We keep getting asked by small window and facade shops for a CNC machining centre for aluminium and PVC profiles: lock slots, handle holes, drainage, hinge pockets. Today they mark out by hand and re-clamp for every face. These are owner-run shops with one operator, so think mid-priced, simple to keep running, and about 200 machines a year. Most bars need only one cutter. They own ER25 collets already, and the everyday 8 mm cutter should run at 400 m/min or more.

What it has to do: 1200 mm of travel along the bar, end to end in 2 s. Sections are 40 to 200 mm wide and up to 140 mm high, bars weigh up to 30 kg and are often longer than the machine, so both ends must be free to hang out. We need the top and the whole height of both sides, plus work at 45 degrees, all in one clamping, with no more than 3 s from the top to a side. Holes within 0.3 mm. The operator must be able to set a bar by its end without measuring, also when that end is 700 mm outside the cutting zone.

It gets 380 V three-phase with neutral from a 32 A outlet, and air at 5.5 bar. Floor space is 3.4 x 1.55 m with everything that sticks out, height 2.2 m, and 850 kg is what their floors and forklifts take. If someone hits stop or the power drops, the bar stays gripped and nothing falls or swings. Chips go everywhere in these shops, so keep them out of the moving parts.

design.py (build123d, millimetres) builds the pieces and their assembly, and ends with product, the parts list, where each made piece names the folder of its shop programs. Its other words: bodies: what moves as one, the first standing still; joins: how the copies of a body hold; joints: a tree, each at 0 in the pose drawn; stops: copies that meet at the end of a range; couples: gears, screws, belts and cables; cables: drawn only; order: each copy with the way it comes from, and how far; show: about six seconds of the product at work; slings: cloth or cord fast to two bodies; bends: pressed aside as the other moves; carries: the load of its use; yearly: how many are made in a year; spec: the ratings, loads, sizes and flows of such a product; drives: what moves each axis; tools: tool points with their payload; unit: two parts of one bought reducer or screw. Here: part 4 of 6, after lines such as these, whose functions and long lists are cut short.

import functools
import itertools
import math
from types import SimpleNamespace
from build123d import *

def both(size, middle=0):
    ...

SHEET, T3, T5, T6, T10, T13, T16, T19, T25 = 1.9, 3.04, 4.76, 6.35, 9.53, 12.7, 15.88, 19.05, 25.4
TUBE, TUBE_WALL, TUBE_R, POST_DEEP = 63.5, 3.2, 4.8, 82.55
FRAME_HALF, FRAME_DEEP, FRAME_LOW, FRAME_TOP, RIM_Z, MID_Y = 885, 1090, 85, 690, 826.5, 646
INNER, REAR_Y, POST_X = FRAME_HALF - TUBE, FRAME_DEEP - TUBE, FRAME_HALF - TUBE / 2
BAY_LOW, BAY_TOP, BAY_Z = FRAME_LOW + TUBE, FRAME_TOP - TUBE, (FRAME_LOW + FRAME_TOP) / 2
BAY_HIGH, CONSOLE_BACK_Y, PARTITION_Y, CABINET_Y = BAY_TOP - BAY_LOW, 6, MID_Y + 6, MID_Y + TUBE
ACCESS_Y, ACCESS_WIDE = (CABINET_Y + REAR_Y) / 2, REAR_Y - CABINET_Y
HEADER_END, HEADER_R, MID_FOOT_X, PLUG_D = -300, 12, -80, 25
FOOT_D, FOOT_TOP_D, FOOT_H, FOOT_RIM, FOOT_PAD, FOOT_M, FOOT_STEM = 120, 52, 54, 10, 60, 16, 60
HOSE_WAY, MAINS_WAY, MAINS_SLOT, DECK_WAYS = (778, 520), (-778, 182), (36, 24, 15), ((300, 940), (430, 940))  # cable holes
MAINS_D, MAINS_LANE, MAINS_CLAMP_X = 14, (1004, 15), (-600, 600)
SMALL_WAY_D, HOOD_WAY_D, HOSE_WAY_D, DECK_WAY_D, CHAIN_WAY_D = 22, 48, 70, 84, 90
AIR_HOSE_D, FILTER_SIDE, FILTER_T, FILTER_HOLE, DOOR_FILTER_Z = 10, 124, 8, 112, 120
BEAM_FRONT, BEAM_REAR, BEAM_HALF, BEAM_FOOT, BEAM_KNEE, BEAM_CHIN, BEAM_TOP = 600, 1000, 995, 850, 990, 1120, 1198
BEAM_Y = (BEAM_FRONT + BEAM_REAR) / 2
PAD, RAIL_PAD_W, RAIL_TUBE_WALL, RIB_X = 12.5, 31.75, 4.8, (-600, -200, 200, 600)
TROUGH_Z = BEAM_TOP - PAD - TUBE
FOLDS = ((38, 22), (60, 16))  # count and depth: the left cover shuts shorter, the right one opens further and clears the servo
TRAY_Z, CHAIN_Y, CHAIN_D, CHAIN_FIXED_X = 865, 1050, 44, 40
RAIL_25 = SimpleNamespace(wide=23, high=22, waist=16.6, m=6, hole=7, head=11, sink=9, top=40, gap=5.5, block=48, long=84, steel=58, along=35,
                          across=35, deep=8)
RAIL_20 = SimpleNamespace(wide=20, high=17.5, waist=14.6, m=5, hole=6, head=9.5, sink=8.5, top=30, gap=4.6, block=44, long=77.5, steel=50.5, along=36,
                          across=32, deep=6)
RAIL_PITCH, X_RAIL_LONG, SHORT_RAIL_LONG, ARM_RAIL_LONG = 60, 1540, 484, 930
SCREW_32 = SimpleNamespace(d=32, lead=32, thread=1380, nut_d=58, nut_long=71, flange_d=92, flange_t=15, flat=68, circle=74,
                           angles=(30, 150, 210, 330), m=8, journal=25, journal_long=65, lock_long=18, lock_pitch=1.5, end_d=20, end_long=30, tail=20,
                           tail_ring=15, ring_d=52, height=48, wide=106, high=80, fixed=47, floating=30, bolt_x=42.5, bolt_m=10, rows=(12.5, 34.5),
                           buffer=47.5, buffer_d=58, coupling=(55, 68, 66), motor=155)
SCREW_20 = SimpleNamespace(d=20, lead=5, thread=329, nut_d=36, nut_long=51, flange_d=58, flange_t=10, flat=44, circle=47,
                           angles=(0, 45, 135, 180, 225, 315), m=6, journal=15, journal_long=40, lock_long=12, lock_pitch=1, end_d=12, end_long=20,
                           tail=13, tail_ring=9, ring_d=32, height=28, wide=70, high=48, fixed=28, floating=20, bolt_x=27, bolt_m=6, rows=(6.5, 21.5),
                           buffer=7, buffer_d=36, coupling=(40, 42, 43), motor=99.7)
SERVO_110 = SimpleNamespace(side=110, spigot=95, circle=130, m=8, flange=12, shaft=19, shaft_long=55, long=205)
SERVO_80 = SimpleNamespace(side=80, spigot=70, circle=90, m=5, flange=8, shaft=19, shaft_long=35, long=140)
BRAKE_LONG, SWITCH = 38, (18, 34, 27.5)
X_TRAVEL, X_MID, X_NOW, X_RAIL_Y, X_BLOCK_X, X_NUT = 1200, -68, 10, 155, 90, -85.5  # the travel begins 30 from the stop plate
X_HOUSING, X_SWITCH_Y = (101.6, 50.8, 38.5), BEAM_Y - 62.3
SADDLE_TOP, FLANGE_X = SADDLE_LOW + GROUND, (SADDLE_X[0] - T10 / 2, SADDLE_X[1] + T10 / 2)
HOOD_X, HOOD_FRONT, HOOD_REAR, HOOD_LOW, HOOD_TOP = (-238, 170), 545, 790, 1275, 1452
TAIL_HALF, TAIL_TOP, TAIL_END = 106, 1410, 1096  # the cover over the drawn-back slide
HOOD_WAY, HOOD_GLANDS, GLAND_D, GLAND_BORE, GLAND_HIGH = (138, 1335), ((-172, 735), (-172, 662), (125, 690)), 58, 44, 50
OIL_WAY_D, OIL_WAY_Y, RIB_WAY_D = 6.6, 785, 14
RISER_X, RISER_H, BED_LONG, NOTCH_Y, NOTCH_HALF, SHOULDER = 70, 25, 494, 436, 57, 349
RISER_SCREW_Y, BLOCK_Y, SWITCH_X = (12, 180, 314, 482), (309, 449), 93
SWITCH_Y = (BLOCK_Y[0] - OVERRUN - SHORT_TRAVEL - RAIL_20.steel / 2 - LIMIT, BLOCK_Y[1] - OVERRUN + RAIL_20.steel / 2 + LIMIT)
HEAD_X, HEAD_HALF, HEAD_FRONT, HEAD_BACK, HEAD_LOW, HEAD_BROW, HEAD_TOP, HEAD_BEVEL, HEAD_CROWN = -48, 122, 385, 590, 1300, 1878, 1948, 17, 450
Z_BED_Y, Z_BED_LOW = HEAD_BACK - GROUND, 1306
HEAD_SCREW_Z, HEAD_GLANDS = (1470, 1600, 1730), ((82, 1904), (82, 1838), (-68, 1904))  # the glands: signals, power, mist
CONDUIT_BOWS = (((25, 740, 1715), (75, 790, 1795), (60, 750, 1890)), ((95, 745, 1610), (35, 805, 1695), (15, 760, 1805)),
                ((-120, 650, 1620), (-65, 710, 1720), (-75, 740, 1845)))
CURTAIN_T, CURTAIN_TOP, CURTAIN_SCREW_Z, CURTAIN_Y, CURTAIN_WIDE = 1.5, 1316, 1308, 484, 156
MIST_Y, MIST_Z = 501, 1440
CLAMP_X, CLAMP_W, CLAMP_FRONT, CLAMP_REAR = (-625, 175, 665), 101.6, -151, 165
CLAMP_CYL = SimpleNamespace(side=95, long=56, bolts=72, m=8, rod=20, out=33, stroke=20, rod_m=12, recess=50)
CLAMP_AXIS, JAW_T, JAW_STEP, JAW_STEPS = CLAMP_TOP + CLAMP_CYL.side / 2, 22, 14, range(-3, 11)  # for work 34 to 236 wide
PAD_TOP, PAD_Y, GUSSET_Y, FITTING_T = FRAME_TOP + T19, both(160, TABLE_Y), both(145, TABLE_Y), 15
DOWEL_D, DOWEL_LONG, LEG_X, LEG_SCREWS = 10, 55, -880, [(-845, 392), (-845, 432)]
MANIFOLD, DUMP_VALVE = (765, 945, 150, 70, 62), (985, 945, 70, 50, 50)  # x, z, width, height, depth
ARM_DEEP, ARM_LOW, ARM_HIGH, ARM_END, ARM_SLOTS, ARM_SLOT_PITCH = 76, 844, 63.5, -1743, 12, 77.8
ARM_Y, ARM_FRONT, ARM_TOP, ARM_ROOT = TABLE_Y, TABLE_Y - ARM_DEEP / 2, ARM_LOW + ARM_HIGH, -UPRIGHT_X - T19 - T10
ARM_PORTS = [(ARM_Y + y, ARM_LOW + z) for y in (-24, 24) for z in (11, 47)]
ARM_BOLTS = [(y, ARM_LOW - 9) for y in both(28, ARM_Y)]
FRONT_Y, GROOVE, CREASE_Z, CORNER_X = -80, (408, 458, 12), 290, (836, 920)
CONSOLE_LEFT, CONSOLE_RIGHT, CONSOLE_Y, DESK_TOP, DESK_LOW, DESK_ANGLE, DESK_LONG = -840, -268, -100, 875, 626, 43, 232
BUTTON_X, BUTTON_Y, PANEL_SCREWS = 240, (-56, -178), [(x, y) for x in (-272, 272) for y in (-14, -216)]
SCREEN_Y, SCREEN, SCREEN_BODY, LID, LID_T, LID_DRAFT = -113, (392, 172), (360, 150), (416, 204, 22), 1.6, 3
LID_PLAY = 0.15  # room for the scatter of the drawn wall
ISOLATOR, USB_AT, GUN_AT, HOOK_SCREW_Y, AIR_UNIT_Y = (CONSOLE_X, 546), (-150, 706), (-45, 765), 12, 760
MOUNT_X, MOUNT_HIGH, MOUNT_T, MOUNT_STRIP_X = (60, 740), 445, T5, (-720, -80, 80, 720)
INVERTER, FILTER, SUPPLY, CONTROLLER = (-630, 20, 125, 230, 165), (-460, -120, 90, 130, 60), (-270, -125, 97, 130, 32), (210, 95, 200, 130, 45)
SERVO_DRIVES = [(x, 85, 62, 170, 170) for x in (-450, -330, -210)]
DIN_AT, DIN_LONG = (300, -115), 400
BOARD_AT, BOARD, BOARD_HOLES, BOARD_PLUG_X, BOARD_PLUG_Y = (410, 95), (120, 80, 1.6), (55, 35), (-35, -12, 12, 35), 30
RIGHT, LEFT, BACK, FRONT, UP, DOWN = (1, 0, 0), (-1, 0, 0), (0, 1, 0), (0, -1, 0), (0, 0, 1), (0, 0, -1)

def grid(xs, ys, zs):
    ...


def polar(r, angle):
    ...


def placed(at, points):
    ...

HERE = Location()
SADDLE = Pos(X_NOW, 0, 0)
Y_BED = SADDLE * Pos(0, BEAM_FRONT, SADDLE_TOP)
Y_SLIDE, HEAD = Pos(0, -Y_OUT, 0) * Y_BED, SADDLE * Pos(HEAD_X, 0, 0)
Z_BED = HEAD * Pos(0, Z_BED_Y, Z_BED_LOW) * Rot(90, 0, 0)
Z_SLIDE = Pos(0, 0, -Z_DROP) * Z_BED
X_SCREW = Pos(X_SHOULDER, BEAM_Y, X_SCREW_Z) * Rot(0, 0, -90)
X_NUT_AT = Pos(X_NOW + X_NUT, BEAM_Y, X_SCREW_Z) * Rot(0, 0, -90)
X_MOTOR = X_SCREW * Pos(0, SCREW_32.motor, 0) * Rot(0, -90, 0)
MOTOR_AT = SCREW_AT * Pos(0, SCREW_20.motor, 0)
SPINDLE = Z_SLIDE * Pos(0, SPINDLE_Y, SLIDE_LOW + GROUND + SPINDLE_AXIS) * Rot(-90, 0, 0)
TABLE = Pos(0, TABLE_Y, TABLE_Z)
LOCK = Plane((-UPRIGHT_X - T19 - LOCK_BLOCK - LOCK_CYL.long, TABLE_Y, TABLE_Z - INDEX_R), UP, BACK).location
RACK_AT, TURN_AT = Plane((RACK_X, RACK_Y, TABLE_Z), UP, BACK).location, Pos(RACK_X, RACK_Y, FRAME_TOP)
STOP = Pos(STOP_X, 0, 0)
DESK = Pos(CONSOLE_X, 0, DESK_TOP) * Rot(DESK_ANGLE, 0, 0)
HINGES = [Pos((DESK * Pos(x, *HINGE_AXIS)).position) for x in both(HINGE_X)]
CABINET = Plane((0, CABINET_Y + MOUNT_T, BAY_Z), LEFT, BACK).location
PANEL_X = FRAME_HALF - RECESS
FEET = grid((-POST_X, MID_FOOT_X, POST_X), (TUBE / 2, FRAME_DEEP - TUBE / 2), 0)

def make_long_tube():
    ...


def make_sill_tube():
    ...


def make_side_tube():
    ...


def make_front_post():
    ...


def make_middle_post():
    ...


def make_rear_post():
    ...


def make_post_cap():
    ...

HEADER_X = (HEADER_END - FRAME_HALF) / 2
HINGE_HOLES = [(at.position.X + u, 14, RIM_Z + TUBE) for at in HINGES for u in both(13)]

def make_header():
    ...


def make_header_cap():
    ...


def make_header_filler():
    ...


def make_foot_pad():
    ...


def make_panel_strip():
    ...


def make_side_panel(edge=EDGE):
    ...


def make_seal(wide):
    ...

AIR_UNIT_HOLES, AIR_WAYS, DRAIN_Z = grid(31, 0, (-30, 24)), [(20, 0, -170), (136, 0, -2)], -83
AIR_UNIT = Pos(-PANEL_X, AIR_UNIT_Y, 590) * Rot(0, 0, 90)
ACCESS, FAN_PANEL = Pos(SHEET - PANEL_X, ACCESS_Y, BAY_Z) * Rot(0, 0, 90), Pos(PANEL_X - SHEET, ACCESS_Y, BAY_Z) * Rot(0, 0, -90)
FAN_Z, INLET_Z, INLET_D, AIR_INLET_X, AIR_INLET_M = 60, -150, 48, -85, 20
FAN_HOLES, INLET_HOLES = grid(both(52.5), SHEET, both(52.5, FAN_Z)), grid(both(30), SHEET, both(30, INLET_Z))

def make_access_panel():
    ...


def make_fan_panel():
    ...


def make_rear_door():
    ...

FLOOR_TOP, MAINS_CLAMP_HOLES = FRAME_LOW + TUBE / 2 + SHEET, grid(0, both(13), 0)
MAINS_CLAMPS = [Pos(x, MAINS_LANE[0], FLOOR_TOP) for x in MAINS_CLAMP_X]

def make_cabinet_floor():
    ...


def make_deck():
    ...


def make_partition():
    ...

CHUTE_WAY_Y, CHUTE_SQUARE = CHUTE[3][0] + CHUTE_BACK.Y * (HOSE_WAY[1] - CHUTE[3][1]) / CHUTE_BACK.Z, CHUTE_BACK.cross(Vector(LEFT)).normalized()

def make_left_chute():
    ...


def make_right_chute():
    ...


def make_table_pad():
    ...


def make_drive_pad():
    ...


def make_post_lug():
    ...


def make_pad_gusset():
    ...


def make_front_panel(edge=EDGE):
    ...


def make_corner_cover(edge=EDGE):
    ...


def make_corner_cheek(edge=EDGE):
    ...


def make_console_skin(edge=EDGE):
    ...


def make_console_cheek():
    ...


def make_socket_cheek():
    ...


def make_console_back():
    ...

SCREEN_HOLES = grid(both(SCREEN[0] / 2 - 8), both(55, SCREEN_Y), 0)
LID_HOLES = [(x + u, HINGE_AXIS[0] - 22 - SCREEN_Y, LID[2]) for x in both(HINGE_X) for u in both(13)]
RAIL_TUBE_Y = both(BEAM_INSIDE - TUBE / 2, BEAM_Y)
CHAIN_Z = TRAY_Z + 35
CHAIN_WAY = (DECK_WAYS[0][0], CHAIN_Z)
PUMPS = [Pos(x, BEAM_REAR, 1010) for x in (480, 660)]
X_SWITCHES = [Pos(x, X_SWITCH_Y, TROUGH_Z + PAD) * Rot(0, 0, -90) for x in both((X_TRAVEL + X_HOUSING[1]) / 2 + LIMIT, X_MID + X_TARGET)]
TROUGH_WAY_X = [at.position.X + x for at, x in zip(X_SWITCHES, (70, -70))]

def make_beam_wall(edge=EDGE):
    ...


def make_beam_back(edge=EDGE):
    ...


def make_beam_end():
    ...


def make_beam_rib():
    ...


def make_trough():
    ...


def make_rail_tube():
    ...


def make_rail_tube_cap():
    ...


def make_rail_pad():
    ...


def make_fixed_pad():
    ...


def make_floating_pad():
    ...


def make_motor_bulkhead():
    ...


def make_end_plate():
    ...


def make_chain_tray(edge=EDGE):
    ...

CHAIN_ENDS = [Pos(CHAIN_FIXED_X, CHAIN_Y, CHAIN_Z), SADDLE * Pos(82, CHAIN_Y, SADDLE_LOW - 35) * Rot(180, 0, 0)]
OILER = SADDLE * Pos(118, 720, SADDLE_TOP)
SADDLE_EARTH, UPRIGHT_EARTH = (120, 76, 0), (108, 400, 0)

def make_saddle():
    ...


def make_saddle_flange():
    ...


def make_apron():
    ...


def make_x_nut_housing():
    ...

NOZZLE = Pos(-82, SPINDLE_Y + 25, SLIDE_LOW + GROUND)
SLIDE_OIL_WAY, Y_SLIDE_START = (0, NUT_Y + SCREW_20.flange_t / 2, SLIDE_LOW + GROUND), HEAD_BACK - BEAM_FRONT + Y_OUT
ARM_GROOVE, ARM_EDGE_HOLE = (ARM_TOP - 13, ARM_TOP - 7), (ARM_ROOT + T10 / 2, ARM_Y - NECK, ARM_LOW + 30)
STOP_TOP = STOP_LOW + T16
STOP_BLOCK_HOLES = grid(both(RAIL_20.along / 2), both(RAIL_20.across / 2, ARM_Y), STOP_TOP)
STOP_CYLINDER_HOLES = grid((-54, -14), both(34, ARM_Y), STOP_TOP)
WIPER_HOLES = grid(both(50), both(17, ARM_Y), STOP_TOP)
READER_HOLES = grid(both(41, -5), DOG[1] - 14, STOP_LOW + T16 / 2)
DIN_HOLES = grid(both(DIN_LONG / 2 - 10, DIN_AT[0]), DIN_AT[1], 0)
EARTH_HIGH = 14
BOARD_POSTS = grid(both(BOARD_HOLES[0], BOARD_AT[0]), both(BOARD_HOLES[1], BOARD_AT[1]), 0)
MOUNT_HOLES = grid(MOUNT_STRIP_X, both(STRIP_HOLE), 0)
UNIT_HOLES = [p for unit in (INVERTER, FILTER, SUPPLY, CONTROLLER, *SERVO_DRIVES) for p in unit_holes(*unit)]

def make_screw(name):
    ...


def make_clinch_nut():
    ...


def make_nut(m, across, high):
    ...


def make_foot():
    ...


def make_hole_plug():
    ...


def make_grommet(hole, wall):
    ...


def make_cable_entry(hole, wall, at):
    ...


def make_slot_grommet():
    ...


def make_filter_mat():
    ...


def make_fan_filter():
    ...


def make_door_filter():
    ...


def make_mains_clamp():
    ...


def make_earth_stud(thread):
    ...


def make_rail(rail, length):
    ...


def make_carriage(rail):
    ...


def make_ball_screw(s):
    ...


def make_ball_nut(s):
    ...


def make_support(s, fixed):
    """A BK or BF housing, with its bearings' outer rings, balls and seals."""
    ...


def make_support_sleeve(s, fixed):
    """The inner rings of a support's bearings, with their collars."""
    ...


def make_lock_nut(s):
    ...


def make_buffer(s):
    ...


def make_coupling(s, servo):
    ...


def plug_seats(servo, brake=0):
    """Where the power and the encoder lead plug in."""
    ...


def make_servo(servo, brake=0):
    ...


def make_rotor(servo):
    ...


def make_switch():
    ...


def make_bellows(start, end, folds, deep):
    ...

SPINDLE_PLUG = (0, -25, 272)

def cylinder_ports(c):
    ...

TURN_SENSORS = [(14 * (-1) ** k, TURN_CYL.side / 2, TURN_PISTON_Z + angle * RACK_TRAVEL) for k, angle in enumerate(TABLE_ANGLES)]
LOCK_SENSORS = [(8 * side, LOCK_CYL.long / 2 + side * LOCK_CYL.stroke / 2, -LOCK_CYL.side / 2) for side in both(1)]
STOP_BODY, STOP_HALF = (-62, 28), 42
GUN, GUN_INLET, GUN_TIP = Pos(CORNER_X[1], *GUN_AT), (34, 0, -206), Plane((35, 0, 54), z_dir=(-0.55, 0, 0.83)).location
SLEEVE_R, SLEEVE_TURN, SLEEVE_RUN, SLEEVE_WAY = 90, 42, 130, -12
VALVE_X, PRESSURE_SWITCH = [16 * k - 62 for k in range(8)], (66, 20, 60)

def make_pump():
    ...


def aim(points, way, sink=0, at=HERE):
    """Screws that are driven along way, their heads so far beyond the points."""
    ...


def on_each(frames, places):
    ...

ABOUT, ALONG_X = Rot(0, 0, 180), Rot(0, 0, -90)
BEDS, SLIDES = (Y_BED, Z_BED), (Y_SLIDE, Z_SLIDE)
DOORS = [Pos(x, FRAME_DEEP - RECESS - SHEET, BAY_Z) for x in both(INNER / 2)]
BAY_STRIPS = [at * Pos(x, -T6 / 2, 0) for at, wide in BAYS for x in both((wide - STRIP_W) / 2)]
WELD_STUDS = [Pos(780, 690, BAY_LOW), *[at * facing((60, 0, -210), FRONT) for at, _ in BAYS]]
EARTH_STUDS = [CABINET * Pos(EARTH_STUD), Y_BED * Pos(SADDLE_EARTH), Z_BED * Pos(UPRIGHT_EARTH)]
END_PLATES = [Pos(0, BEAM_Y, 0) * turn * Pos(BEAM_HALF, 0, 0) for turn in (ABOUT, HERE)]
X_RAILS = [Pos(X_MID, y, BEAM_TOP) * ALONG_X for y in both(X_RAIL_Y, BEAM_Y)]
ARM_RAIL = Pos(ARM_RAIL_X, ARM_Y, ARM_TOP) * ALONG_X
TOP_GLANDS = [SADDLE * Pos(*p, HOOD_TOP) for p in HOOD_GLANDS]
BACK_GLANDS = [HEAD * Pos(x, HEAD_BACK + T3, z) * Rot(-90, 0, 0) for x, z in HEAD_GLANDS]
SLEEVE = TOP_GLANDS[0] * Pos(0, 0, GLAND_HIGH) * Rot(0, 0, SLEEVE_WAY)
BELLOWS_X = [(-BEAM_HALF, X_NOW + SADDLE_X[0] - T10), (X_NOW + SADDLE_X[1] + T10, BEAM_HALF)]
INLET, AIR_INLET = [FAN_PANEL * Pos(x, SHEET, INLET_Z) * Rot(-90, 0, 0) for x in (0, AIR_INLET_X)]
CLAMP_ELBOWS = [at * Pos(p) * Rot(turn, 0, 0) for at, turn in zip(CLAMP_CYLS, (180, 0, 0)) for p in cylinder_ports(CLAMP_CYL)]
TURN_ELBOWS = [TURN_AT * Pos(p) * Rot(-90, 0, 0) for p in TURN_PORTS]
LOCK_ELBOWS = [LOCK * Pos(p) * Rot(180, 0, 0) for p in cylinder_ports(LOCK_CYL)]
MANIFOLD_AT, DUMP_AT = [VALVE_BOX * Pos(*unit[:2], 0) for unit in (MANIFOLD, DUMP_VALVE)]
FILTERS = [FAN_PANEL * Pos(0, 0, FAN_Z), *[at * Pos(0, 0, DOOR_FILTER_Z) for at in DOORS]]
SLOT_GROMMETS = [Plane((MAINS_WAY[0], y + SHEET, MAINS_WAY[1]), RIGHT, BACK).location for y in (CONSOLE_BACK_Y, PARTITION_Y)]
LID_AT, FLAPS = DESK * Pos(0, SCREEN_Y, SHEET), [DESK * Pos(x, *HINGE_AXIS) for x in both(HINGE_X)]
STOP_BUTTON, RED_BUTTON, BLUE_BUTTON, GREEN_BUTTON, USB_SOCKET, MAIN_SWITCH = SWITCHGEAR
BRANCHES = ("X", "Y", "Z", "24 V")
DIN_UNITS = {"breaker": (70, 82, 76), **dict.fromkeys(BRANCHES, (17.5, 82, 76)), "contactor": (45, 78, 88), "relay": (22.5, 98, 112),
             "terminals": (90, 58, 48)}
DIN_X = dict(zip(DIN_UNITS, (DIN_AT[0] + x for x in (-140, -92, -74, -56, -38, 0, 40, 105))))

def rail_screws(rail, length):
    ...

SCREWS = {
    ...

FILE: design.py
    "Arm cap screw": ("ISO4762 M6x25", aim([(ARM_END - T19, *p) for p in ARM_PORTS], RIGHT, 7)),
    "Arm root screw": ("ISO10642 M6x25", aim([(ARM_ROOT + T10, *p) for p in ARM_PORTS], LEFT, 0.1)),
    "Arm flange screw": ("ISO4762 M8x25", aim([(ARM_ROOT, *p) for p in ARM_BOLTS], RIGHT)),
    "Arm edge screw": ("ISO7380 M5x8", aim([ARM_EDGE_HOLE], BACK)),
    "Leg screw": ("ISO4762 M8x20", aim([(*p, PAD_TOP + T6) for p in LEG_SCREWS], DOWN)),
    "Arm rail screw": ("ISO4762 M5x16", on_each([ARM_RAIL], rail_screws(RAIL_20, ARM_RAIL_LONG))),
    "Stop carriage screw": ("ISO4762 M5x16", aim(STOP_BLOCK_HOLES, DOWN, 5.2, STOP)),
    "Wiper screw": ("ISO7380 M4x30", aim([(x, y, ARM_TOP + 8) for x, y, _ in WIPER_HOLES], UP, 0, STOP)),
    "Reader screw": ("ISO7380 M4x12", aim(READER_HOLES, BACK, -3, STOP)),
    "Stop cylinder screw": ("ISO4762 M5x30", aim(STOP_CYLINDER_HOLES, DOWN, -20, STOP)),
    "Control panel screw": ("ISO7380 M4x6", aim([(*p, SHEET) for p in PANEL_SCREWS], DOWN, 0, DESK)),
    "Screen screw": ("ISO7380 M4x8", aim(SCREEN_HOLES, UP, 0, DESK)),
    "Hinge screw": ("ISO7380 M4x10", aim([(x, y, HINGES[0].position.Z) for x, y, _ in HINGE_HOLES], DOWN)),
    "Lid screw": ("ISO7380 M4x12", aim(LID_HOLES, DOWN, -5 - LID_PLAY, LID_AT)),
    "Air unit screw": ("ISO7380 M4x8", aim(AIR_UNIT_HOLES, FRONT, -3, AIR_UNIT)),
    "Hook screw": ("ISO7380 M4x8", aim(grid(3, both(HOOK_SCREW_Y), 0), LEFT, 0, GUN)),
    "Fan screw": ("ISO7380 M4x20", aim(FAN_HOLES, FRONT, -FILTER_T, FAN_PANEL)),
    "Inlet screw": ("ISO7380 M4x10", aim(INLET_HOLES, FRONT, -6, FAN_PANEL)),
    "Mains clamp screw": ("ISO4762 M4x20", on_each(MAINS_CLAMPS, aim(MAINS_CLAMP_HOLES, DOWN, -MAINS_LANE[1]))),
    "Mounting screw": ("ISO7380 M5x10", aim(MOUNT_HOLES, DOWN, 0, CABINET)),
    "Power unit screw": ("ISO7380 M4x8", aim([p for p in UNIT_HOLES if p[0] < 0], DOWN, -2, CABINET)),
    "Control unit screw": ("ISO7380 M4x8", aim([p for p in UNIT_HOLES if p[0] > 0], DOWN, -2, CABINET) + aim(DIN_HOLES, DOWN, -1, CABINET)),
    "Board screw": ("ISO7380 M3x6", aim(BOARD_POSTS, DOWN, -10 - BOARD[2], CABINET)),
}

# Sheets too thin for a thread have clinch nuts: the screws that go into each, and the thickness that those clamp
CLINCHED = {
    "Cabinet floor": {"Mains clamp screw": MAINS_LANE[1]}, "Access panel": {"Air unit screw": 3}, "Fan panel": {"Inlet screw": 6},
    "Corner cheek": {"Hook screw": 3},
    "Console skin": {"Control panel screw": SHEET}, "Chain tray": {"Tray screw": 5},
    "Head cover": {"Curtain screw": CURTAIN_T, "Mist valve screw": 3}, "Hood": {"Hood screw": 0},
}
CLINCH_NUTS = [(sheet, at * Pos(0, 0, -grip - SHEET) * Rot(180, 0, 0)) for sheet, held in CLINCHED.items() for name, grip in held.items()
               for at in SCREWS[name][1]]

# The hole, the wall and the places of each grommet
GROMMETS = {
    "Trough grommet": (SMALL_WAY_D, T5, aim(grid(TROUGH_WAY_X, X_SWITCH_Y, TROUGH_Z), DOWN)),
    "Air grommet": (SMALL_WAY_D, SHEET, aim(AIR_WAYS, FRONT, 0, AIR_UNIT)),
    "Hose grommet": (HOSE_WAY_D, SHEET, aim([(HOSE_WAY[0], PARTITION_Y + SHEET, HOSE_WAY[1])], FRONT)),
    "Chute grommet": (HOSE_WAY_D, SHEET, aim([(HOSE_WAY[0], CHUTE_WAY_Y, HOSE_WAY[1])], -CHUTE_SQUARE, -SHEET)),
    **{name: (DECK_WAY_D, T3, aim([(*p, FRAME_TOP - TUBE_R - T3)], UP)) for name, p in zip(("Deck grommet", "Motor grommet"), DECK_WAYS)},
    "Beam grommet": (CHAIN_WAY_D, T5, aim([(CHAIN_WAY[0], BEAM_REAR, CHAIN_WAY[1])], FRONT)),
    "Hood grommet": (HOOD_WAY_D, SHEET, aim([(HOOD_WAY[0], HOOD_REAR, HOOD_WAY[1])], FRONT, 0, SADDLE)),
}
SEALED = ("Air grommet", "Hose grommet", "Deck grommet", "Motor grommet")  # these lead into the cabinet


def grommets(name):
    hole, wall, places = GROMMETS[name]
    return copies(make_cable_entry(hole, wall, places[0]) if name in SEALED else make_grommet(hole, wall), places)


def screws(name):
    size, places = SCREWS[name]
    return copies(make_screw(size), places)


def copies(piece, places):
    return [at * piece for at in places]


def at_points(points):
    return [Pos(p) for p in points]


def on_plate(unit):
    return CABINET * Pos(*unit[:2], 0)


def on_rail(name):
    return CABINET * Pos(DIN_X[name], DIN_AT[1], 0)


# ---- Cables and hoses


def run(body, d, *corners):
    """The points of a cable along corners on one body; its bends have four diameters of radius."""
    points = [Vector(p) for p in corners]
    ways = [(b - a).normalized() for a, b in zip(points, points[1:])]
    room = [(b - a).length * (0.98 if k in (0, len(ways) - 1) else 0.49) for k, (a, b) in enumerate(zip(points, points[1:]))]
    through = [(points[0], ways[0])]
    for k, corner in enumerate(points[1:-1]):
        back = min(4 * d * math.tan(math.radians(ways[k].get_angle(ways[k + 1])) / 2) + 1, room[k], room[k + 1])
        through += [(corner - ways[k] * back, ways[k]), (corner + ways[k + 1] * back, ways[k + 1])]
    return [[body, [round(v, 2) for v in p], [round(v, 4) for v in way]] for p, way in through + [(points[-1], ways[-1])]]


def coil(body, radius, pitch, phase, *spine):
    """The points of a coiled hose round a line of corners, four to a turn."""
    path = Spline(*spine)
    count, through = round(4 * path.length / pitch), []
    for k in range(count + 1):
        at = Plane(path @ (k / count), x_dir=(path % (k / count)).cross(Vector(1, 0.3, 0)), z_dir=path % (k / count))
        u, v = polar(1, phase + 90 * k)
        way = (at.y_dir * u - at.x_dir * v + at.z_dir * (pitch / (2 * math.pi * radius))).normalized()
        through.append([body, [round(c, 2) for c in at.origin + (at.x_dir * u + at.y_dir * v) * radius], [round(c, 4) for c in way]])
    return through


def cable(d, finish, *legs):
    """Each leg is a body with its corners, or the points of a coil."""
    return {"d": d, "finish": finish, "through": [point for leg in legs for point in (run(leg[0], d, *leg[1:]) if isinstance(leg[0], str) else leg)]}


def point(at, *p):
    return tuple((at * Pos(*p)).position)


def on_saddle(*corners):
    return placed(SADDLE, corners)


def on_head(*corners):
    return placed(HEAD, corners)


def terminal(unit, shift=0):
    x, y, _, high, deep = unit
    return point(CABINET, x + shift, y - high / 2 + 9, deep + 12)


def clamp_screw(name, shift=0, row=1):
    return point(on_rail(name), shift, 31 * row, 0.65 * DIN_UNITS[name][2])


def from_valve(k, row, low):
    """From a port of the manifold down into the trough. The valves, from the left: three clamps, stop, lock, mist, and two for the turn."""
    x, y, z = point(MANIFOLD_AT, VALVE_X[k], -MANIFOLD[3] / 2, 11 + 13 * row)
    return (x, y, z), (x, y, 790), (x, y + 110, low)


def out_of(start):
    """From a terminal out to the lane behind the doors."""
    return start, (start[0], LANE_Y, start[2])


def jumper(d, finish, start, end):
    return cable(d, finish, ("base", *out_of(start), *out_of(end)[::-1]))


def to_console(start, u, v, top=330):
    x, z = MAINS_WAY[0] + u, MAINS_WAY[1] + v
    return *out_of(start), (x, LANE_Y, z), (x, -54, z), (x, -54, top)


def to_hose_way(start, u, v):
    x, z = HOSE_WAY[0] + u, HOSE_WAY[1] + v
    return *out_of(start), (x, LANE_Y, z), (x, 560, z)


def past_cylinder(u, v):
    return (630 + u, 500, HOSE_WAY[1] + v), (630 + u, 230, 560 + v)


def to_valves(start, u, v, x, *corners):
    """Out of the cabinet, round the turning cylinder and the front post, and up into the exhaust cover at x."""
    return (*to_hose_way(start, u, v), *past_cylinder(u, v), (800, 140 + u / 3, 728 + v / 2), (905, 127 + u / 3, 800 + v / 2), (x, 80, 865),
            *corners)


def to_deck(start, way, u, v):
    x, y = DECK_WAYS[way][0] + u, DECK_WAYS[way][1] + v
    return start, (start[0], y, start[2]), (x, y, 600), (x, y, CHAIN_Z + v)


def in_chain(u, v, *before):
    """The legs through the drag chain, as far as the saddle's side."""
    low, top, y, loop = CHAIN_Z + v, CHAIN_ENDS[1].position.Z - v, CHAIN_Y + u, CHAIN_FIXED_X - 340
    r = (top - low) / 2
    return ("base", *before, (loop, y, low)), [["base", [loop - r, y, low + r], list(UP)]], [(loop, y, top), (X_NOW + RISE_X + v, y, top)]


def to_saddle(d, finish, start, u, v, corners, *legs, before=()):
    *fixed, moving = in_chain(u, v, *before, *to_deck(start, 0, u, v), (CHAIN_WAY[0] + u, CHAIN_Y + u, CHAIN_Z + v))
    return cable(d, finish, *fixed, ("saddle", *moving, *on_saddle(*corners)), *legs)


def into_hood(u, v):
    return (RISE_X + v, CHAIN_Y + u, HOOD_WAY[1] + u), (HOOD_WAY[0] + v, HOOD_REAR + 60, HOOD_WAY[1] + u)


def up_gland(k, u, v):
    x, y = HOOD_GLANDS[k][0] + v, HOOD_GLANDS[k][1] + u
    over = [(HOOD_WAY[0] + v, y, HOOD_WAY[1] + u), (HOOD_WAY[0] - 40, y, 1422 + v)] if x < 0 else []
    return *into_hood(u, v), *over, (x, y, 1422 + v if x < 0 else HOOD_WAY[1] + u), (x, y, HOOD_TOP + GLAND_HIGH)


def sleeve_end(u, v):
    rise, lean = polar(SLEEVE_R, SLEEVE_TURN), polar(SLEEVE_RUN, 90 - SLEEVE_TURN)
    return "saddle", point(SLEEVE, SLEEVE_R - rise[0] + v, u, rise[1]), point(SLEEVE, SLEEVE_R - rise[0] + lean[0] + v, u, rise[1] + lean[1])


def bow(k, u, v):
    """The points along a conduit, between the hood and its gland on the head."""
    starts = [(sleeve_end(0, 0)[-1], (SLEEVE * Rot(0, SLEEVE_TURN, 0)).z_axis.direction),
              *[(point(TOP_GLANDS[n], 0, 0, GLAND_HIGH), UP) for n in (2, 1)]]
    start, way = starts[k]
    path = Spline(start, *on_saddle(*CONDUIT_BOWS[k]), point(BACK_GLANDS[k], 0, 0, GLAND_HIGH), tangents=(way, FRONT), tangent_scalars=(1, 1))
    return [["saddle", [round(c, 2) for c in path @ t + Vector(v, u * (1 - t), u * t)], [round(c, 4) for c in path % t]]
            for t in (0.2, 0.4, 0.6, 0.8)]


def into_head(k, u, v, *corners):
    """The legs along a conduit and through its gland; with no corners, they end in the gland."""
    x, y, z = HEAD_GLANDS[k][0] + v, HEAD_BACK + T3 + GLAND_HIGH, HEAD_GLANDS[k][1] + u
    return bow(k, u, v), ("ram", *on_head((x, y, z), (x, corners[0][1] if corners else y - 20, z), *corners))


def to_mist_valve(u, v):
    """Down the inside of the head cover, behind the Z rib, to the back of the valve."""
    y, z = Z_BED_Y - 30 + v, MIST_Z + 14 + u
    return into_head(2, u, v, (MIST_LANE_X, y, 1840), (MIST_LANE_X, y, z), (MIST_LANE_X, MIST_Y, z), (-HEAD_HALF - SHEET, MIST_Y, z))


def to_head(d, finish, start, u, v, k, corners, *legs):
    """Power goes by the right conduit and the lower gland, signals by the left and the upper."""
    return to_saddle(d, finish, start, u, v, up_gland(2 * k, u, v), *([] if k else [sleeve_end(u, v)]), *into_head(k, u, v, *corners), *legs)


def over_ram(start, u, v, corners, *legs):
    """From a point on the saddle, by the left conduit, into the head."""
    x, y = HOOD_GLANDS[0][0] + v, HOOD_GLANDS[0][1] + u
    return (("saddle", start, (*start[:2], 1422 + v), *on_saddle((x, y, 1422 + v), (x, y, HOOD_TOP + GLAND_HIGH))), sleeve_end(u, v),
            *into_head(0, u, v, *corners), *legs)


def to_lock(k, *corners):
    """From the trough, behind the left upright, to under the lock's cylinder."""
    y, (x, _, z) = 500 + 11 * k, corners[0]
    return (-700, y, 640), (-700, y, z), (x, y, z), *corners


def clamp_hose(k, row):
    side, y = (-1 if k else 1), CLAMP_FRONT + cylinder_ports(CLAMP_CYL)[row][1]
    x, middle = CLAMP_X[k] + side * (CLAMP_CYL.side / 2 + 17), CLAMP_X[k] + side * COIL_X[k]
    feed, v = from_valve(k, row, 620 - 12 * k), 16 * row - 8
    return cable(AIR_HOSE_D, RUBBER, ("table", point(TABLE, x, y, CLAMP_AXIS - 25), point(TABLE, x, y, CLAMP_AXIS - 30)),
                 coil("table", 37, 40, 180 * row + 20, (middle, 220, 906), (middle, 220, 765)),
                 ("base", (middle + v, 220, 690), (middle + v, *feed[-1][1:]), *feed[::-1]))


def across(k, row, low, x):
    """From a valve along the trough to x."""
    feed = from_valve(k, row, low)
    return *feed, (x, *feed[-1][1:])


def carriage_oil(body, at, start, side, ends):
    """From a nut to the nearest carriage on each rail, and from that on to the next."""
    return [cable(4, OIL_HOSE, (body, *placed(at, [(way * x, y, z) for x, y, z in line]))) for way in both(1) for line in ((*start, side), ends)]


RUBBER, ORANGE, GREEN, GREY = "black rubber", "#e8761c rubber", "#2c9a48 rubber", "#9a9ca0 rubber"
BLUE_HOSE, OIL_HOSE, BLACK_PLASTIC = "#3a7fd0 rubber", "#e6dfc0 rubber", "black plastic"
LANE_Y, COIL_X, RISE_X = 985, (66, 77, 90), 163
BOARD_PLUGS = [point(CABINET, BOARD_AT[0] + x, BOARD_AT[1] + y, 22) for y in both(BOARD_PLUG_Y) for x in BOARD_PLUG_X]
X_PLUGS, Y_PLUGS = placed(X_MOTOR, plug_seats(SERVO_110)), placed(SADDLE.inverse() * Y_BED * MOTOR_AT, plug_seats(SERVO_80))
Z_PLUGS = placed(HEAD.inverse() * Z_BED * MOTOR_AT, plug_seats(SERVO_80, BRAKE_LONG))
SPINDLE_LEAD, SWITCH_LEAD = point(SPINDLE, *SPINDLE_PLUG), (SWITCH_X + SWITCH[0] / 2, 8)

EARTH_TOP, SADDLE_EARTH_TOP, UPRIGHT_EARTH_TOP = [point(at, 0, 0, EARTH_HIGH) for at in EARTH_STUDS]
OIL_OUTLETS, OIL_PORT = placed(OILER, grid(0, (12, 0, -12), 24)), (0, SLIDE_OIL_WAY[1], SCREW_20.height + SCREW_20.flat / 2)
MAINS_RUN = [(x, MAINS_LANE[0], FLOOR_TOP + MAINS_LANE[1]) for x in (740, -690)]
NOZZLE_LEAD = point(Z_SLIDE * NOZZLE, 0, 7, 14)
# The nozzle's hose stands in a loop between the cover and the Z rib, which gives it the whole travel of Z
MIST_LANE_X, MIST_LOOP = -115, ((MIST_Y, MIST_Z - 14), (482, 1515), (428, 1515), (432, 1460))
# The spindle's cable rises from its tie at the foot of the cable rail into a loop, which rolls with Z
SPINDLE_LOOP = (*[(x, HEAD_FRONT + 14, z) for x, z in ((95, 1625), (0, 1625), (0, 1800))], *grid(-82, 470, (1800, 1690)))

# Electrics
#   380 V, 3 phases and neutral, 20 A, 5 x 4 mm2: mains inlet, isolator, breaker, contactor, filter; all switch four poles.
#   From the filter: the inverter (380 V, 9 A), and one phase and neutral (220 V) by a C10 breaker to each servo drive (7.6 A, 23 A peak).
#   Earth: from the inlet to its stud on the power plate; from there a wire each to the terminals, the frame, the four lift-off panels and the
#   saddle, and from the saddle to the head.
#   24 V, 6.5 A: from the power supply, on one phase and neutral by a C4 breaker ahead of the contactor; for the controller, screen, safety relay,
#   fan and switches; 1.5 mm2.
#   Safe 24 V, 6 A a contact, from the safety relay. Instant: one for the dump valve and the controller's stop input, one for the output board.
#   Off-delayed: one for the contactor, one for the safe-torque-off inputs of the inverter and the three servo drives.
#   Spindle: inverter, 4 x 1.5 mm2 with earth, screened, by the chain and the right conduit.
#   X, Y and Z servos: a drive each, 4 x 2.5 mm2 with earth, and a lead from each encoder to its drive; Y and Z by the chain.
#   Z brake (0.5 A), thirteen valve coils (0.13 A each) and two oil pumps (0.8 A each): outputs of the board, which the controller switches.
#   The three clamps share an output to shut and one to open, lock and stop share one, and the mist valve shares its pump's.
#   Six home and limit switches, four table sensors, two lock sensors, the pressure switch, and the red and green buttons: inputs of the controller.
#   The stop button opens both channels of the safety relay, and the blue button resets it. At once the Z brake shuts, every valve coil is
#   dead, and axes and spindle are braked; 3 s later they have neither mains nor torque, whatever the controller or a transistor does.
# Air, 5.5 bar: inlet with its shut-off valve, filter, regulator, oiler, then a tee at the dump valve. All valves exhaust outside the cabinet.
#   Ahead of the dump valve: the blow gun, the lock, whose valve rests at in, and the clamps, whose bistable valves stay as they are without current.
#   Behind it: the stop, the mist and the turning cylinder. When it vents, pilot check valves shut that cylinder's ports, and the table stands.
#   Each port of the turning cylinder has a 3/2 valve and a flow control. Air on the rod's side alone gives -90 degrees; the first stage pushes
#   to 0, the second to 45 and the third to 90, each to its own stop. The lock pin goes in once that angle's sensor is on and the table is at rest.
#   Pilot check valves in the clamps' closing ports keep the grip if the supply fails; the pressure switch then makes the controller stop.
# Oil: one pump feeds the mist valve, the other the three ball nuts by the distributor; from each nut a line with metering tees goes on to its
#   four carriages.
CABLES = [
    cable(MAINS_D, RUBBER, ("base", point(INLET, 0, 0, -35), point(INLET, 0, 0, -90), *MAINS_RUN,
                            (MAINS_WAY[0] - 20, MAINS_LANE[0] - 20, MAINS_WAY[1]),
                       *to_console(clamp_screw("breaker"), -20, 0)[3:], (ISOLATOR[0] - 12, -70, 430), (ISOLATOR[0] - 12, -70, ISOLATOR[1] - 30))),
    cable(MAINS_D, RUBBER, ("base", *to_console(clamp_screw("breaker"), -3, 0), (ISOLATOR[0] + 12, -70, 430),
                            (ISOLATOR[0] + 12, -70, ISOLATOR[1] - 30))),
    jumper(12, RUBBER, clamp_screw("breaker", -14, -1), clamp_screw("contactor")),
    jumper(12, RUBBER, clamp_screw("contactor", 0, -1), terminal(FILTER, 24)),
    jumper(10, RUBBER, terminal(FILTER, -24), terminal(INVERTER, 30)),
    *[lead for k, (name, load) in enumerate(zip(BRANCHES, (*SERVO_DRIVES, SUPPLY)))
      for lead in (jumper(8, RUBBER, terminal(FILTER, 9 * k - 9) if k < 3 else clamp_screw("breaker", 14, -1), clamp_screw(name)),
                   jumper(8, RUBBER, clamp_screw(name, 0, -1), terminal(load, 18)))],
    cable(7, GREEN, ("base", point(INLET, 12, 10, -35), (EARTH_TOP[0], *point(INLET, 12, 10, -35)[1:]), EARTH_TOP)),
    cable(4, GREY, ("base", *to_console(terminal(CONTROLLER, 50), 28, 5, 560), (CONSOLE_RIGHT - 50, -70, 660), point(USB_SOCKET, 0, 0, -50),
                    point(USB_SOCKET, 0, 0, -14))),
    cable(5, GREEN, ("base", EARTH_TOP, point(EARTH_STUDS[0], 0, 0, 80), *placed(WELD_STUDS[0], [(0, 100, 60), (0, 0, 60), (0, 0, EARTH_HIGH)]))),
    *[cable(5, GREEN, ("base", *out_of(EARTH_TOP), point(at, 0, 0, 100), point(at, 0, 0, EARTH_HIGH))) for at in WELD_STUDS[1:]],
    to_saddle(5, GREEN, point(EARTH_STUDS[0], 0, 2, EARTH_HIGH), -9, -6,
              (*into_hood(-9, -6), (SADDLE_EARTH[0] + 12, BEAM_FRONT + SADDLE_EARTH[1], HOOD_WAY[1] - 9),
               point(SADDLE.inverse(), *SADDLE_EARTH_TOP))),
    cable(5, GREEN, *over_ram(SADDLE_EARTH_TOP, 10, 6,
                              (*grid(UPRIGHT_EARTH[0], 530, (1870, UPRIGHT_EARTH_TOP[2])), point(HEAD.inverse(), *UPRIGHT_EARTH_TOP)))),
    cable(4, RUBBER, ("base", *to_valves(terminal(CONTROLLER, 66), 21, -6, 935,
                                         *placed(MANIFOLD_AT, [(170, -40, 15), (170, 20, 72), (*PRESSURE_SWITCH[:2], 72), PRESSURE_SWITCH])))),
    cable(9, RUBBER, ("base", *to_valves(BOARD_PLUGS[7], 0, -14, 942, *placed(MANIFOLD_AT, [(177, -22, 15), (MANIFOLD[2] / 2, -22, 15)])))),
    cable(4, RUBBER, ("base", *to_valves(clamp_screw("relay", -8, -1), 12, -12, 953, point(DUMP_AT, -32, -DUMP_VALVE[3] / 2, 15)))),
    jumper(5, GREEN, EARTH_TOP, clamp_screw("terminals", 36)), jumper(6, GREY, terminal(SUPPLY, -30), clamp_screw("terminals", -30)),
    *[jumper(5, GREY, clamp_screw("terminals", 14 * k - 35, -1), end)
      for k, end in enumerate((terminal(CONTROLLER, 72), clamp_screw("relay", 8, -1)))],
    jumper(4, GREY, clamp_screw("relay", -4, -1), clamp_screw("contactor", 15)), jumper(5, GREY, clamp_screw("relay", 0, -1), BOARD_PLUGS[0]),
    jumper(4, GREY, clamp_screw("relay", 8), terminal(CONTROLLER, 40)), jumper(6, GREY, terminal(CONTROLLER, 60), BOARD_PLUGS[1]),
    *[jumper(4, GREY, clamp_screw("relay", 4, -1), terminal(unit, 12)) for unit in (INVERTER, *SERVO_DRIVES)],
    *[jumper(5, GREY, terminal(CONTROLLER, 8 * k - 76), terminal(unit, 6)) for k, unit in enumerate((INVERTER, *SERVO_DRIVES))],
    cable(4, GREY, ("base", *out_of(terminal(SUPPLY)), *placed(FAN_PANEL * Pos(0, 0, FAN_Z - 50), [(-70, -60, 0), (-45, -60, 0), (-45, -38, 0)]))),
    *[cable(5, GREY, ("base", *to_console(start, 12 + 8 * (k % 3), 9 * (k // 3) - 4, 680), point(at, 0, -70, -32), point(at, 0, -deep, -32)))
      for k, (start, at, deep) in enumerate(((clamp_screw("relay"), STOP_BUTTON, 16), (clamp_screw("relay", -8), BLUE_BUTTON, 16),
          (terminal(CONTROLLER, 16), DESK * Pos(0, SCREEN_Y - 45, 4), 30)))],
    *[cable(5, GREY, ("base", *to_console(terminal(CONTROLLER, 24 + 8 * k), 12 + 8 * k, 5, 620), point(at, 0, 0, -90), point(at, 0, 0, -SHEET - 38)))
      for k, at in enumerate((RED_BUTTON, GREEN_BUTTON))],

    *[cable(d, finish, ("base", *to_deck(terminal(SERVO_DRIVES[0], -6 - 12 * k), 1, 12 * k, 10), (520, 890, 1000), (800, 890, 1000),
                        (x, y + 36, 1120), (x, y + 36, z), (x, y, z)))
      for k, (d, finish, (x, y, z)) in enumerate(zip((9, 6), (ORANGE, GREY), X_PLUGS))],
    *[cable(4, GREY, ("base", *to_deck(terminal(CONTROLLER, -40 + 6 * k), 1, -12 - 6 * k, -10), (400, 800, 980), (way, y, 980), (way, y, z + 8),
                      (x + side * SWITCH[1] / 2, y, z + 8)))
      for k, (side, way, (x, y, z)) in enumerate(zip((1, -1), TROUGH_WAY_X, (at.position for at in X_SWITCHES)))],
    *[cable(5, GREY, ("base", *to_deck(BOARD_PLUGS[4 + k], 0, 22, 22 + 6 * k), (CHAIN_WAY[0] + 22, 1075, CHAIN_Z + 22 + 6 * k),
                      (CHAIN_WAY[0] + 22, 1075, 1110 + 8 * k), point(at, 20, 75, 100 + 8 * k), point(at, 20, 75, 62)))
      for k, at in enumerate(PUMPS)],
    cable(CHAIN_D, BLACK_PLASTIC, *in_chain(0, 0, point(CHAIN_ENDS[0], 18, 0, 0))[:2],
          ("saddle", in_chain(0, 0)[2][0], point(CHAIN_ENDS[1], 18, 0, 0))),
    *[to_saddle(d, finish, terminal(SERVO_DRIVES[1], -6 - 12 * k), 14, 10 * k - 5,
                ((RISE_X + 10 * k - 5, CHAIN_Y + 14, 1445), (x, y, 1445), (x, y, z)))
      for k, (d, finish, (x, y, z)) in enumerate(zip((8, 6), (ORANGE, GREY), Y_PLUGS))],
    to_saddle(4, GREY, terminal(CONTROLLER, -28), -17, 0,
              (*into_hood(-17, 0), (HOOD_WAY[0], BEAM_FRONT + SWITCH_Y[0], HOOD_WAY[1] - 17),
               (HOOD_WAY[0], BEAM_FRONT + SWITCH_Y[0], SADDLE_TOP + 12),
                                                           (SWITCH_LEAD[0], BEAM_FRONT + SWITCH_Y[0], SADDLE_TOP + 12))),
    to_saddle(4, GREY, terminal(CONTROLLER, -22), 11, 14,
              ((RISE_X + 14, TAIL_END + 25, SADDLE_TOP + 8), (SWITCH_X, TAIL_END + 25, SADDLE_TOP + 8),
               (SWITCH_X, BEAM_FRONT + SWITCH_Y[1] + SWITCH[1] / 2, SADDLE_TOP + 8))),
    *[to_head(d, finish, terminal(SERVO_DRIVES[2], -6 - 12 * k), 4, 13 - 26 * k, 1 - k, ((x + 40, y - 36, z), (x, y - 36, z), (x, y, z)))
      for k, (d, finish, (x, y, z)) in enumerate(zip((8, 6), (ORANGE, GREY), Z_PLUGS))],
    to_head(5, GREY, BOARD_PLUGS[6], -6, 14, 1, ((40, Z_PLUGS[0][1] - 30, Z_PLUGS[0][2] + 6), (0, Z_PLUGS[0][1] - 30, Z_PLUGS[0][2] + 6),
        (0, Z_PLUGS[0][1], Z_PLUGS[0][2] + 6))),
    to_head(11, ORANGE, terminal(INVERTER, -30), 0, 0, 1, SPINDLE_LOOP, ("head", point(Pos(SPINDLE_LEAD), 0, 0, 20), SPINDLE_LEAD)),
    *[to_head(4, GREY, terminal(CONTROLLER, -16 + 6 * k), -6 - 6 * k, -14, 0,
              ((116, 535 + 6 * k, 1875), (116, Z_BED_Y - SWITCH_LEAD[1], 1780), (116, Z_BED_Y - SWITCH_LEAD[1], Z_BED_LOW + y),
               (SWITCH_LEAD[0], Z_BED_Y - SWITCH_LEAD[1], Z_BED_LOW + y)))
      for k, y in enumerate(SWITCH_Y)],
    cable(40, RUBBER, ("saddle", point(TOP_GLANDS[2], 0, 0, GLAND_HIGH - 20), point(TOP_GLANDS[2], 0, 0, GLAND_HIGH)), *into_head(1, 0, 0)),
    cable(40, RUBBER, sleeve_end(0, 0), *into_head(0, 0, 0)),
    cable(24, RUBBER, ("saddle", point(TOP_GLANDS[1], 0, 0, 0), point(TOP_GLANDS[1], 0, 0, GLAND_HIGH)), *into_head(2, 0, 0)),
    to_saddle(6, RUBBER, (HOSE_WAY[0] - 18, 560, HOSE_WAY[1] + 2), -10, 6, up_gland(1, -10, 6), *to_mist_valve(-2, 3),
              before=(*from_valve(5, 0, 555), *past_cylinder(-18, 2)[::-1])),
    cable(6, BLUE_HOSE, ("ram", *on_head((-HEAD_HALF - SHEET, MIST_Y, MIST_Z - 14), *[(MIST_LANE_X, *p) for p in MIST_LOOP])),
          ("head", *placed(Pos(NOZZLE_LEAD), [(-32, -40, 80), (-25, -45, 45), (0, -8, 30), (0, 0, 0)]))),
    *[cable(4, OIL_HOSE, *legs[:2], ("saddle", *legs[2], *on_saddle(*end)), *more)
      for at, u, v, end, *more in ((PUMPS[0], -4, -8, up_gland(1, -4, -8), *to_mist_valve(3, -3)),
                                   (PUMPS[1], -13, 11, (*into_hood(-13, 11), (HOOD_WAY[0] + 14, 720, HOOD_WAY[1] - 13),
                                       (HOOD_WAY[0] + 14, 720, SADDLE_TOP + 8), point(SADDLE.inverse() * OILER, 9, 0, 8))))
      for legs in [in_chain(u, v, point(at, -20, 50 + u, 62), point(at, -20, 50 + u, 110 + v), (380 + v, CHAIN_Y + u, 1120 + v),
                            (380 + v, CHAIN_Y + u, CHAIN_Z + v))]],
    cable(4, OIL_HOSE, ("saddle", OIL_OUTLETS[0], *placed(OILER,
        [(0, 12, 46), (0, OIL_WAY_Y - OILER.position.Y, 46), (0, OIL_WAY_Y - OILER.position.Y, -36)]),
                        *placed(X_NUT_AT, [(65, 120, 38), *grid((65, SCREW_32.flange_d / 2), SCREW_32.flange_t / 2, 0)]))),
    cable(4, OIL_HOSE, ("saddle", OIL_OUTLETS[1], (*OIL_OUTLETS[1][:2], 1395), point(SADDLE, 70, 720, 1395)),
          ("ram", *placed(Y_SLIDE, [(62, 170, 125), (62, OIL_PORT[1], 96), (*OIL_PORT[:2], 96), OIL_PORT]))),
    cable(4, OIL_HOSE, *over_ram(OIL_OUTLETS[2], -12, 4, ((60, 425, 1810), (20, 470, 1760), (70, 470, 1695)),
                                 ("head", *placed(Z_SLIDE, [(30, OIL_PORT[1] + 70, 100), (*OIL_PORT[:2], 100), OIL_PORT])))),
    *carriage_oil("saddle", X_NUT_AT, [(31, 7, 34), (80, 7, 46)], (X_RAIL_Y - RAIL_25.block / 2, 7, 46),
                  grid(X_RAIL_Y, both(X_BLOCK_X - RAIL_25.long / 2, -X_NUT), 46)),
    *[lead for body, at in zip(("ram", "head"), SLIDES)
      for lead in carriage_oil(body, at, [(20, OIL_PORT[1], 49)], (RISER_X - RAIL_20.block / 2, OIL_PORT[1], 49),
                               grid(RISER_X, (BLOCK_Y[0] + RAIL_20.long / 2, BLOCK_Y[1] - RAIL_20.long / 2), 49))],

    cable(AIR_HOSE_D, GREY, ("base", point(AIR_INLET, 0, 0, -16), point(AIR_INLET, 0, 0, -100), (700, LANE_Y + 15, 300), (-700, LANE_Y + 15, 300),
                     point(AIR_UNIT, AIR_WAYS[0][0], -80, AIR_WAYS[0][2]),
                     *placed(AIR_UNIT, [(AIR_WAYS[0][0], 46, AIR_WAYS[0][2]), (-100, 39, AIR_WAYS[0][2]), (-100, 39, -2), (-40, 39, -2)]))),
    cable(AIR_HOSE_D, RUBBER, ("base", *placed(AIR_UNIT, [(100, 39, -2), (AIR_WAYS[1][0], 39, -2)]),
                               *to_valves(point(AIR_UNIT, AIR_WAYS[1][0], -80, -2), -14, -12, 962, point(DUMP_AT, -23, -DUMP_VALVE[3] / 2, 15)))),
    *[cable(AIR_HOSE_D, RUBBER, ("base", point(DUMP_AT, -DUMP_VALVE[2] / 2, y, 15), point(MANIFOLD_AT, MANIFOLD[2] / 2, y, 15))) for y in (0, 15)],
    *[clamp_hose(k, row) for k in range(3) for row in (0, 1)],
    *[cable(4, RUBBER, ("table", *[point(Pos(at.position), 17 * side, y, 15) for y in (6, CLAMP_CYL.long - 28)]))
      for at, side in zip(CLAMP_ELBOWS[::2], (1, -1, -1))],
    *[cable(AIR_HOSE_D, RUBBER, ("base", *from_valve(6 + k // 2, k % 2, 545), point(at, -17, 0, -95), point(at, -17, 0, -25)))
      for k, at in enumerate(TURN_ELBOWS)],
    *[cable(3, RUBBER, ("base", *to_hose_way(terminal(CONTROLLER, 3 * k), 6 * k - 9, 10), (x, y + 30, z - 30), (x, y, z - 8)))
      for k, (x, y, z) in enumerate(placed(TURN_AT, TURN_SENSORS))],
    *[cable(AIR_HOSE_D, RUBBER, ("base", *across(4, k, 570, -700), *to_lock(k, point(at, -17, 0, -25)))) for k, at in enumerate(LOCK_ELBOWS)],
    *[cable(3, RUBBER, ("base", *to_hose_way(terminal(CONTROLLER, -46 - 3 * k), 6 * k - 3, 20), (-700, 560, HOSE_WAY[1] + 20),
                        *to_lock(k + 2, (x, y - 14, 738), (x, y - 14, z - 12), (x, y, z))))
      for k, (x, y, z) in enumerate(placed(LOCK, LOCK_SENSORS))],
    *[cable(8, RUBBER, ("base", *across(3, k, 581, -760 - 14 * k), (-760 - 14 * k, 310, 581 + 16 * k), (-FRAME_HALF + 10, 310, 581 + 16 * k)),
            coil("base", 26, 26, 180 * k, (-917, 335, 589), (-928, 385, 610), (-937, 410, 690), (-938, 412, 835)),
            ("stop", *placed(STOP * Pos(-56 + 30 * k, ARM_Y + STOP_HALF, STOP_TOP + 13), [(0, 32, -66), (0, 32, 0), (0, 0, 0)]))) for k in (0, 1)],
    cable(8, RUBBER, ("base", point(DUMP_AT, -12, -DUMP_VALVE[3] / 2, 15), (973, 80, 865), (FRAME_HALF + 42, 135, 790), (FRAME_HALF + 42, 200, 125),
                      (FRAME_HALF + 42, 60, 125)),
          coil("base", 30, 24, 0, (957, 5, 165), (964, -35, 290), (980, -45, 420), (982, -45, 530)),
          ("base", point(GUN * Pos(GUN_INLET), 0, 0, -6), point(GUN, *GUN_INLET))),
]


if __name__ == "__main__":
    low, high = FRAME_LOW + TUBE / 2, FRAME_TOP - TUBE / 2
    front, middle, rear = TUBE / 2, MID_Y + TUBE / 2, FRAME_DEEP - TUBE / 2
    sides, turns = both(POST_X), (ABOUT, HERE)
    assembly = Compound(children=[
        *copies(make_sill_tube(), at_points(grid(0, (front, rear), low))),  # Sill tube
        *copies(make_long_tube(), at_points([(0, middle, low), (0, middle, high), (0, rear, high), (0, front, RIM_Z - TUBE / 2)])),  # Long tube
        *copies(make_side_tube(), at_points(grid(sides, (POST_DEEP + REAR_Y) / 2, (low, high)))),  # Side tube
        *copies(make_front_post(), at_points(grid(sides, POST_DEEP / 2, (FRAME_LOW + RIM_Z) / 2))),  # Front post
        *copies(make_middle_post(), at_points(grid(sides, middle, BAY_Z))),  # Middle post
        *copies(make_rear_post(), at_points(grid(sides, rear, BAY_Z - T3 / 2))),  # Rear post
        *copies(make_post_cap(), at_points(grid(sides, rear, FRAME_TOP))),  # Post cap
        *copies(make_hole_plug(), at_points(grid(sides, rear, FRAME_TOP))),  # Hole plug
        Pos(HEADER_X, POST_DEEP / 2, RIM_Z + TUBE / 2) * make_header(),  # Header-1
        *copies(make_header_cap(), [Pos(x, POST_DEEP / 2, RIM_Z + TUBE / 2) * turn for x, turn in zip((-FRAME_HALF, HEADER_END), turns)]),  # Header cap
        make_header_filler(),  # Header filler-1
        make_post_lug(),  # Post lug-1
        *copies(make_foot_pad(), [Pos(x, y, FRAME_LOW) for x, y, _ in FEET]),  # Foot pad
        *copies(make_foot(), at_points(FEET)),  # Foot
        *copies(make_nut(FOOT_M, 24, 8), [Pos(x, y, FRAME_LOW - T16 - 8) for x, y, _ in FEET]),  # Foot nut
        *copies(make_panel_strip(), BAY_STRIPS + at_points(grid(MOUNT_STRIP_X, CABINET_Y - T6 / 2, BAY_Z))),  # Panel strip
        *copies(make_side_panel(), at_points(grid(both(PANEL_X - SHEET / 2), 0, 0))),  # Side panel
        ACCESS * make_access_panel(),  # Access panel-1
        *grommets("Air grommet"),  # Air grommet
        FAN_PANEL * make_fan_panel(),  # Fan panel-1
        *copies(make_rear_door(), DOORS),  # Rear door
        *copies(make_seal(ACCESS_WIDE), (ACCESS, FAN_PANEL)),  # Panel seal
        *copies(make_seal(INNER), DOORS),  # Door seal
        FILTERS[0] * make_fan_filter(),  # Fan filter-1
        *copies(make_door_filter(), FILTERS[1:]),  # Door filter
        *copies(make_filter_mat(), FILTERS),  # Filter mat
        *screws("Panel screw"),  # Panel screw
        make_cabinet_floor(),  # Cabinet floor-1
        *copies(make_clinch_nut(), [at for _, at in CLINCH_NUTS]),  # Clinch nut
        *copies(make_earth_stud(0), WELD_STUDS),  # Weld stud
        *copies(make_mains_clamp(), MAINS_CLAMPS),  # Mains clamp
        *screws("Mains clamp screw"),  # Mains clamp screw
        *copies(make_slot_grommet(), SLOT_GROMMETS),  # Slot grommet
        Pos(0, 0, FRAME_TOP - TUBE_R) * make_deck(),  # Deck-1
        *grommets("Deck grommet"),  # Deck grommet
        *grommets("Motor grommet"),  # Motor grommet
        Pos(0, PARTITION_Y, 0) * make_partition(),  # Partition-1
        *grommets("Hose grommet"),  # Hose grommet
        make_left_chute(),  # Left chute-1
        make_right_chute(),  # Right chute-1
        *grommets("Chute grommet"),  # Chute grommet
        make_table_pad(),  # Table pad-1
        make_drive_pad(),  # Drive pad-1
        *copies(make_pad_gusset(), [Pos(0, y, FRAME_TOP) * turn * Pos(INNER, 0, 0) for turn in turns for y in GUSSET_Y]),  # Pad gusset
        make_front_panel(),  # Front panel-1
        make_corner_cover(),  # Corner cover-1
        Pos(CORNER_X[1], 0, 0) * make_corner_cheek(),  # Corner cheek-1
        make_console_skin(),  # Console skin-1
        Pos(CONSOLE_LEFT, 0, 0) * make_console_cheek(),  # Console cheek-1
        Pos(CONSOLE_RIGHT - SHEET, 0, 0) * make_socket_cheek(),  # Socket cheek-1
        Pos(0, CONSOLE_BACK_Y, 0) * make_console_back(),  # Console back-1

        Pos(0, BEAM_FRONT, 0) * make_beam_wall(),  # Beam wall-1
        Pos(0, BEAM_REAR - T5, 0) * make_beam_back(),  # Beam back-1
        *grommets("Beam grommet"),  # Beam grommet
        *copies(make_beam_end(), [Pos(0, BEAM_Y, 0) * turn for turn in turns]),  # Beam end
        *copies(make_beam_rib(), at_points(grid(RIB_X, BEAM_Y, 0))),  # Beam rib
        Pos(0, BEAM_Y, TROUGH_Z) * make_trough(),  # Trough-1
        *grommets("Trough grommet"),  # Trough grommet
        *copies(make_rail_tube(), at_points(grid(0, RAIL_TUBE_Y, TROUGH_Z + TUBE / 2))),  # Rail tube
        *copies(make_rail_tube_cap(), [Pos(x, y, 0) * turn for y, turn in zip(RAIL_TUBE_Y, turns) for x in both(BEAM_HALF - T6 / 2)]),  # Rail tube cap
        *copies(make_rail_pad(), at_points(grid(X_MID, both(X_RAIL_Y, BEAM_Y), BEAM_TOP))),  # Rail pad
        make_fixed_pad(),  # Fixed pad-1
        make_floating_pad(),  # Floating pad-1
        X_SCREW * make_motor_bulkhead(),  # Motor bulkhead-1
        *screws("Bulkhead screw"),  # Bulkhead screw
        make_chain_tray(),  # Chain tray-1
        *copies(make_end_plate(), END_PLATES),  # End plate
        *screws("End plate screw"),  # End plate screw
        *copies(make_pump(), PUMPS),  # Pump
        *screws("Pump screw"),  # Pump screw

        *copies(make_rail(RAIL_25, X_RAIL_LONG), X_RAILS),  # X rail
        *screws("X rail screw"),  # X rail screw
        *copies(make_carriage(RAIL_25), [Pos(x - X_MID, 0, 0) * at for at in X_RAILS for x in both(X_BLOCK_X, X_NOW)]),  # X carriage
        X_SCREW * make_ball_screw(SCREW_32),  # X ball screw-1
        X_NUT_AT * make_ball_nut(SCREW_32),  # X ball nut-1
        X_NUT_AT * make_x_nut_housing(),  # X nut housing-1
        *screws("X nut screw"),  # X nut screw
        X_SCREW * make_support(SCREW_32, True),  # X fixed support-1
        X_SCREW * make_support_sleeve(SCREW_32, True),  # X fixed sleeve-1
        X_SCREW * make_support(SCREW_32, False),  # X floating support-1
        X_SCREW * make_support_sleeve(SCREW_32, False),  # X floating sleeve-1
        *screws("X support screw"),  # X support screw
        *copies(make_buffer(SCREW_32), [X_SCREW * Pos(0, -y, 0) for y in (SCREW_32.thread, SCREW_32.buffer)]),  # X buffer
        X_SCREW * make_lock_nut(SCREW_32),  # X lock nut-1

        X_SCREW * make_coupling(SCREW_32, SERVO_110),  # X coupling-1
        X_MOTOR * make_servo(SERVO_110),  # X servo-1
        X_MOTOR * make_rotor(SERVO_110),  # X rotor-1
        *screws("X servo screw"),  # X servo screw
        *copies(make_switch(), X_SWITCHES),  # X switch
        *screws("X switch screw"),  # X switch screw
        Y_BED * make_saddle(),  # Saddle-1
        *copies(make_saddle_flange(), [SADDLE * Pos(x, 0, 0) for x in FLANGE_X]),  # Saddle flange
        *screws("Saddle screw"),  # Saddle screw
        *screws("X housing screw"),  # X housing screw
        SADDLE * make_apron(),  # Apron-1
        *screws("Apron screw"),  # Apron screw
        Pos(0, BEAM_Y, 0) * make_bellows(*BELLOWS_X[0], *FOLDS[0]),  # Left bellows-1
        Pos(0, BEAM_Y, 0) * make_bellows(*BELLOWS_X[1], *FOLDS[1]),  # Right bellows-1
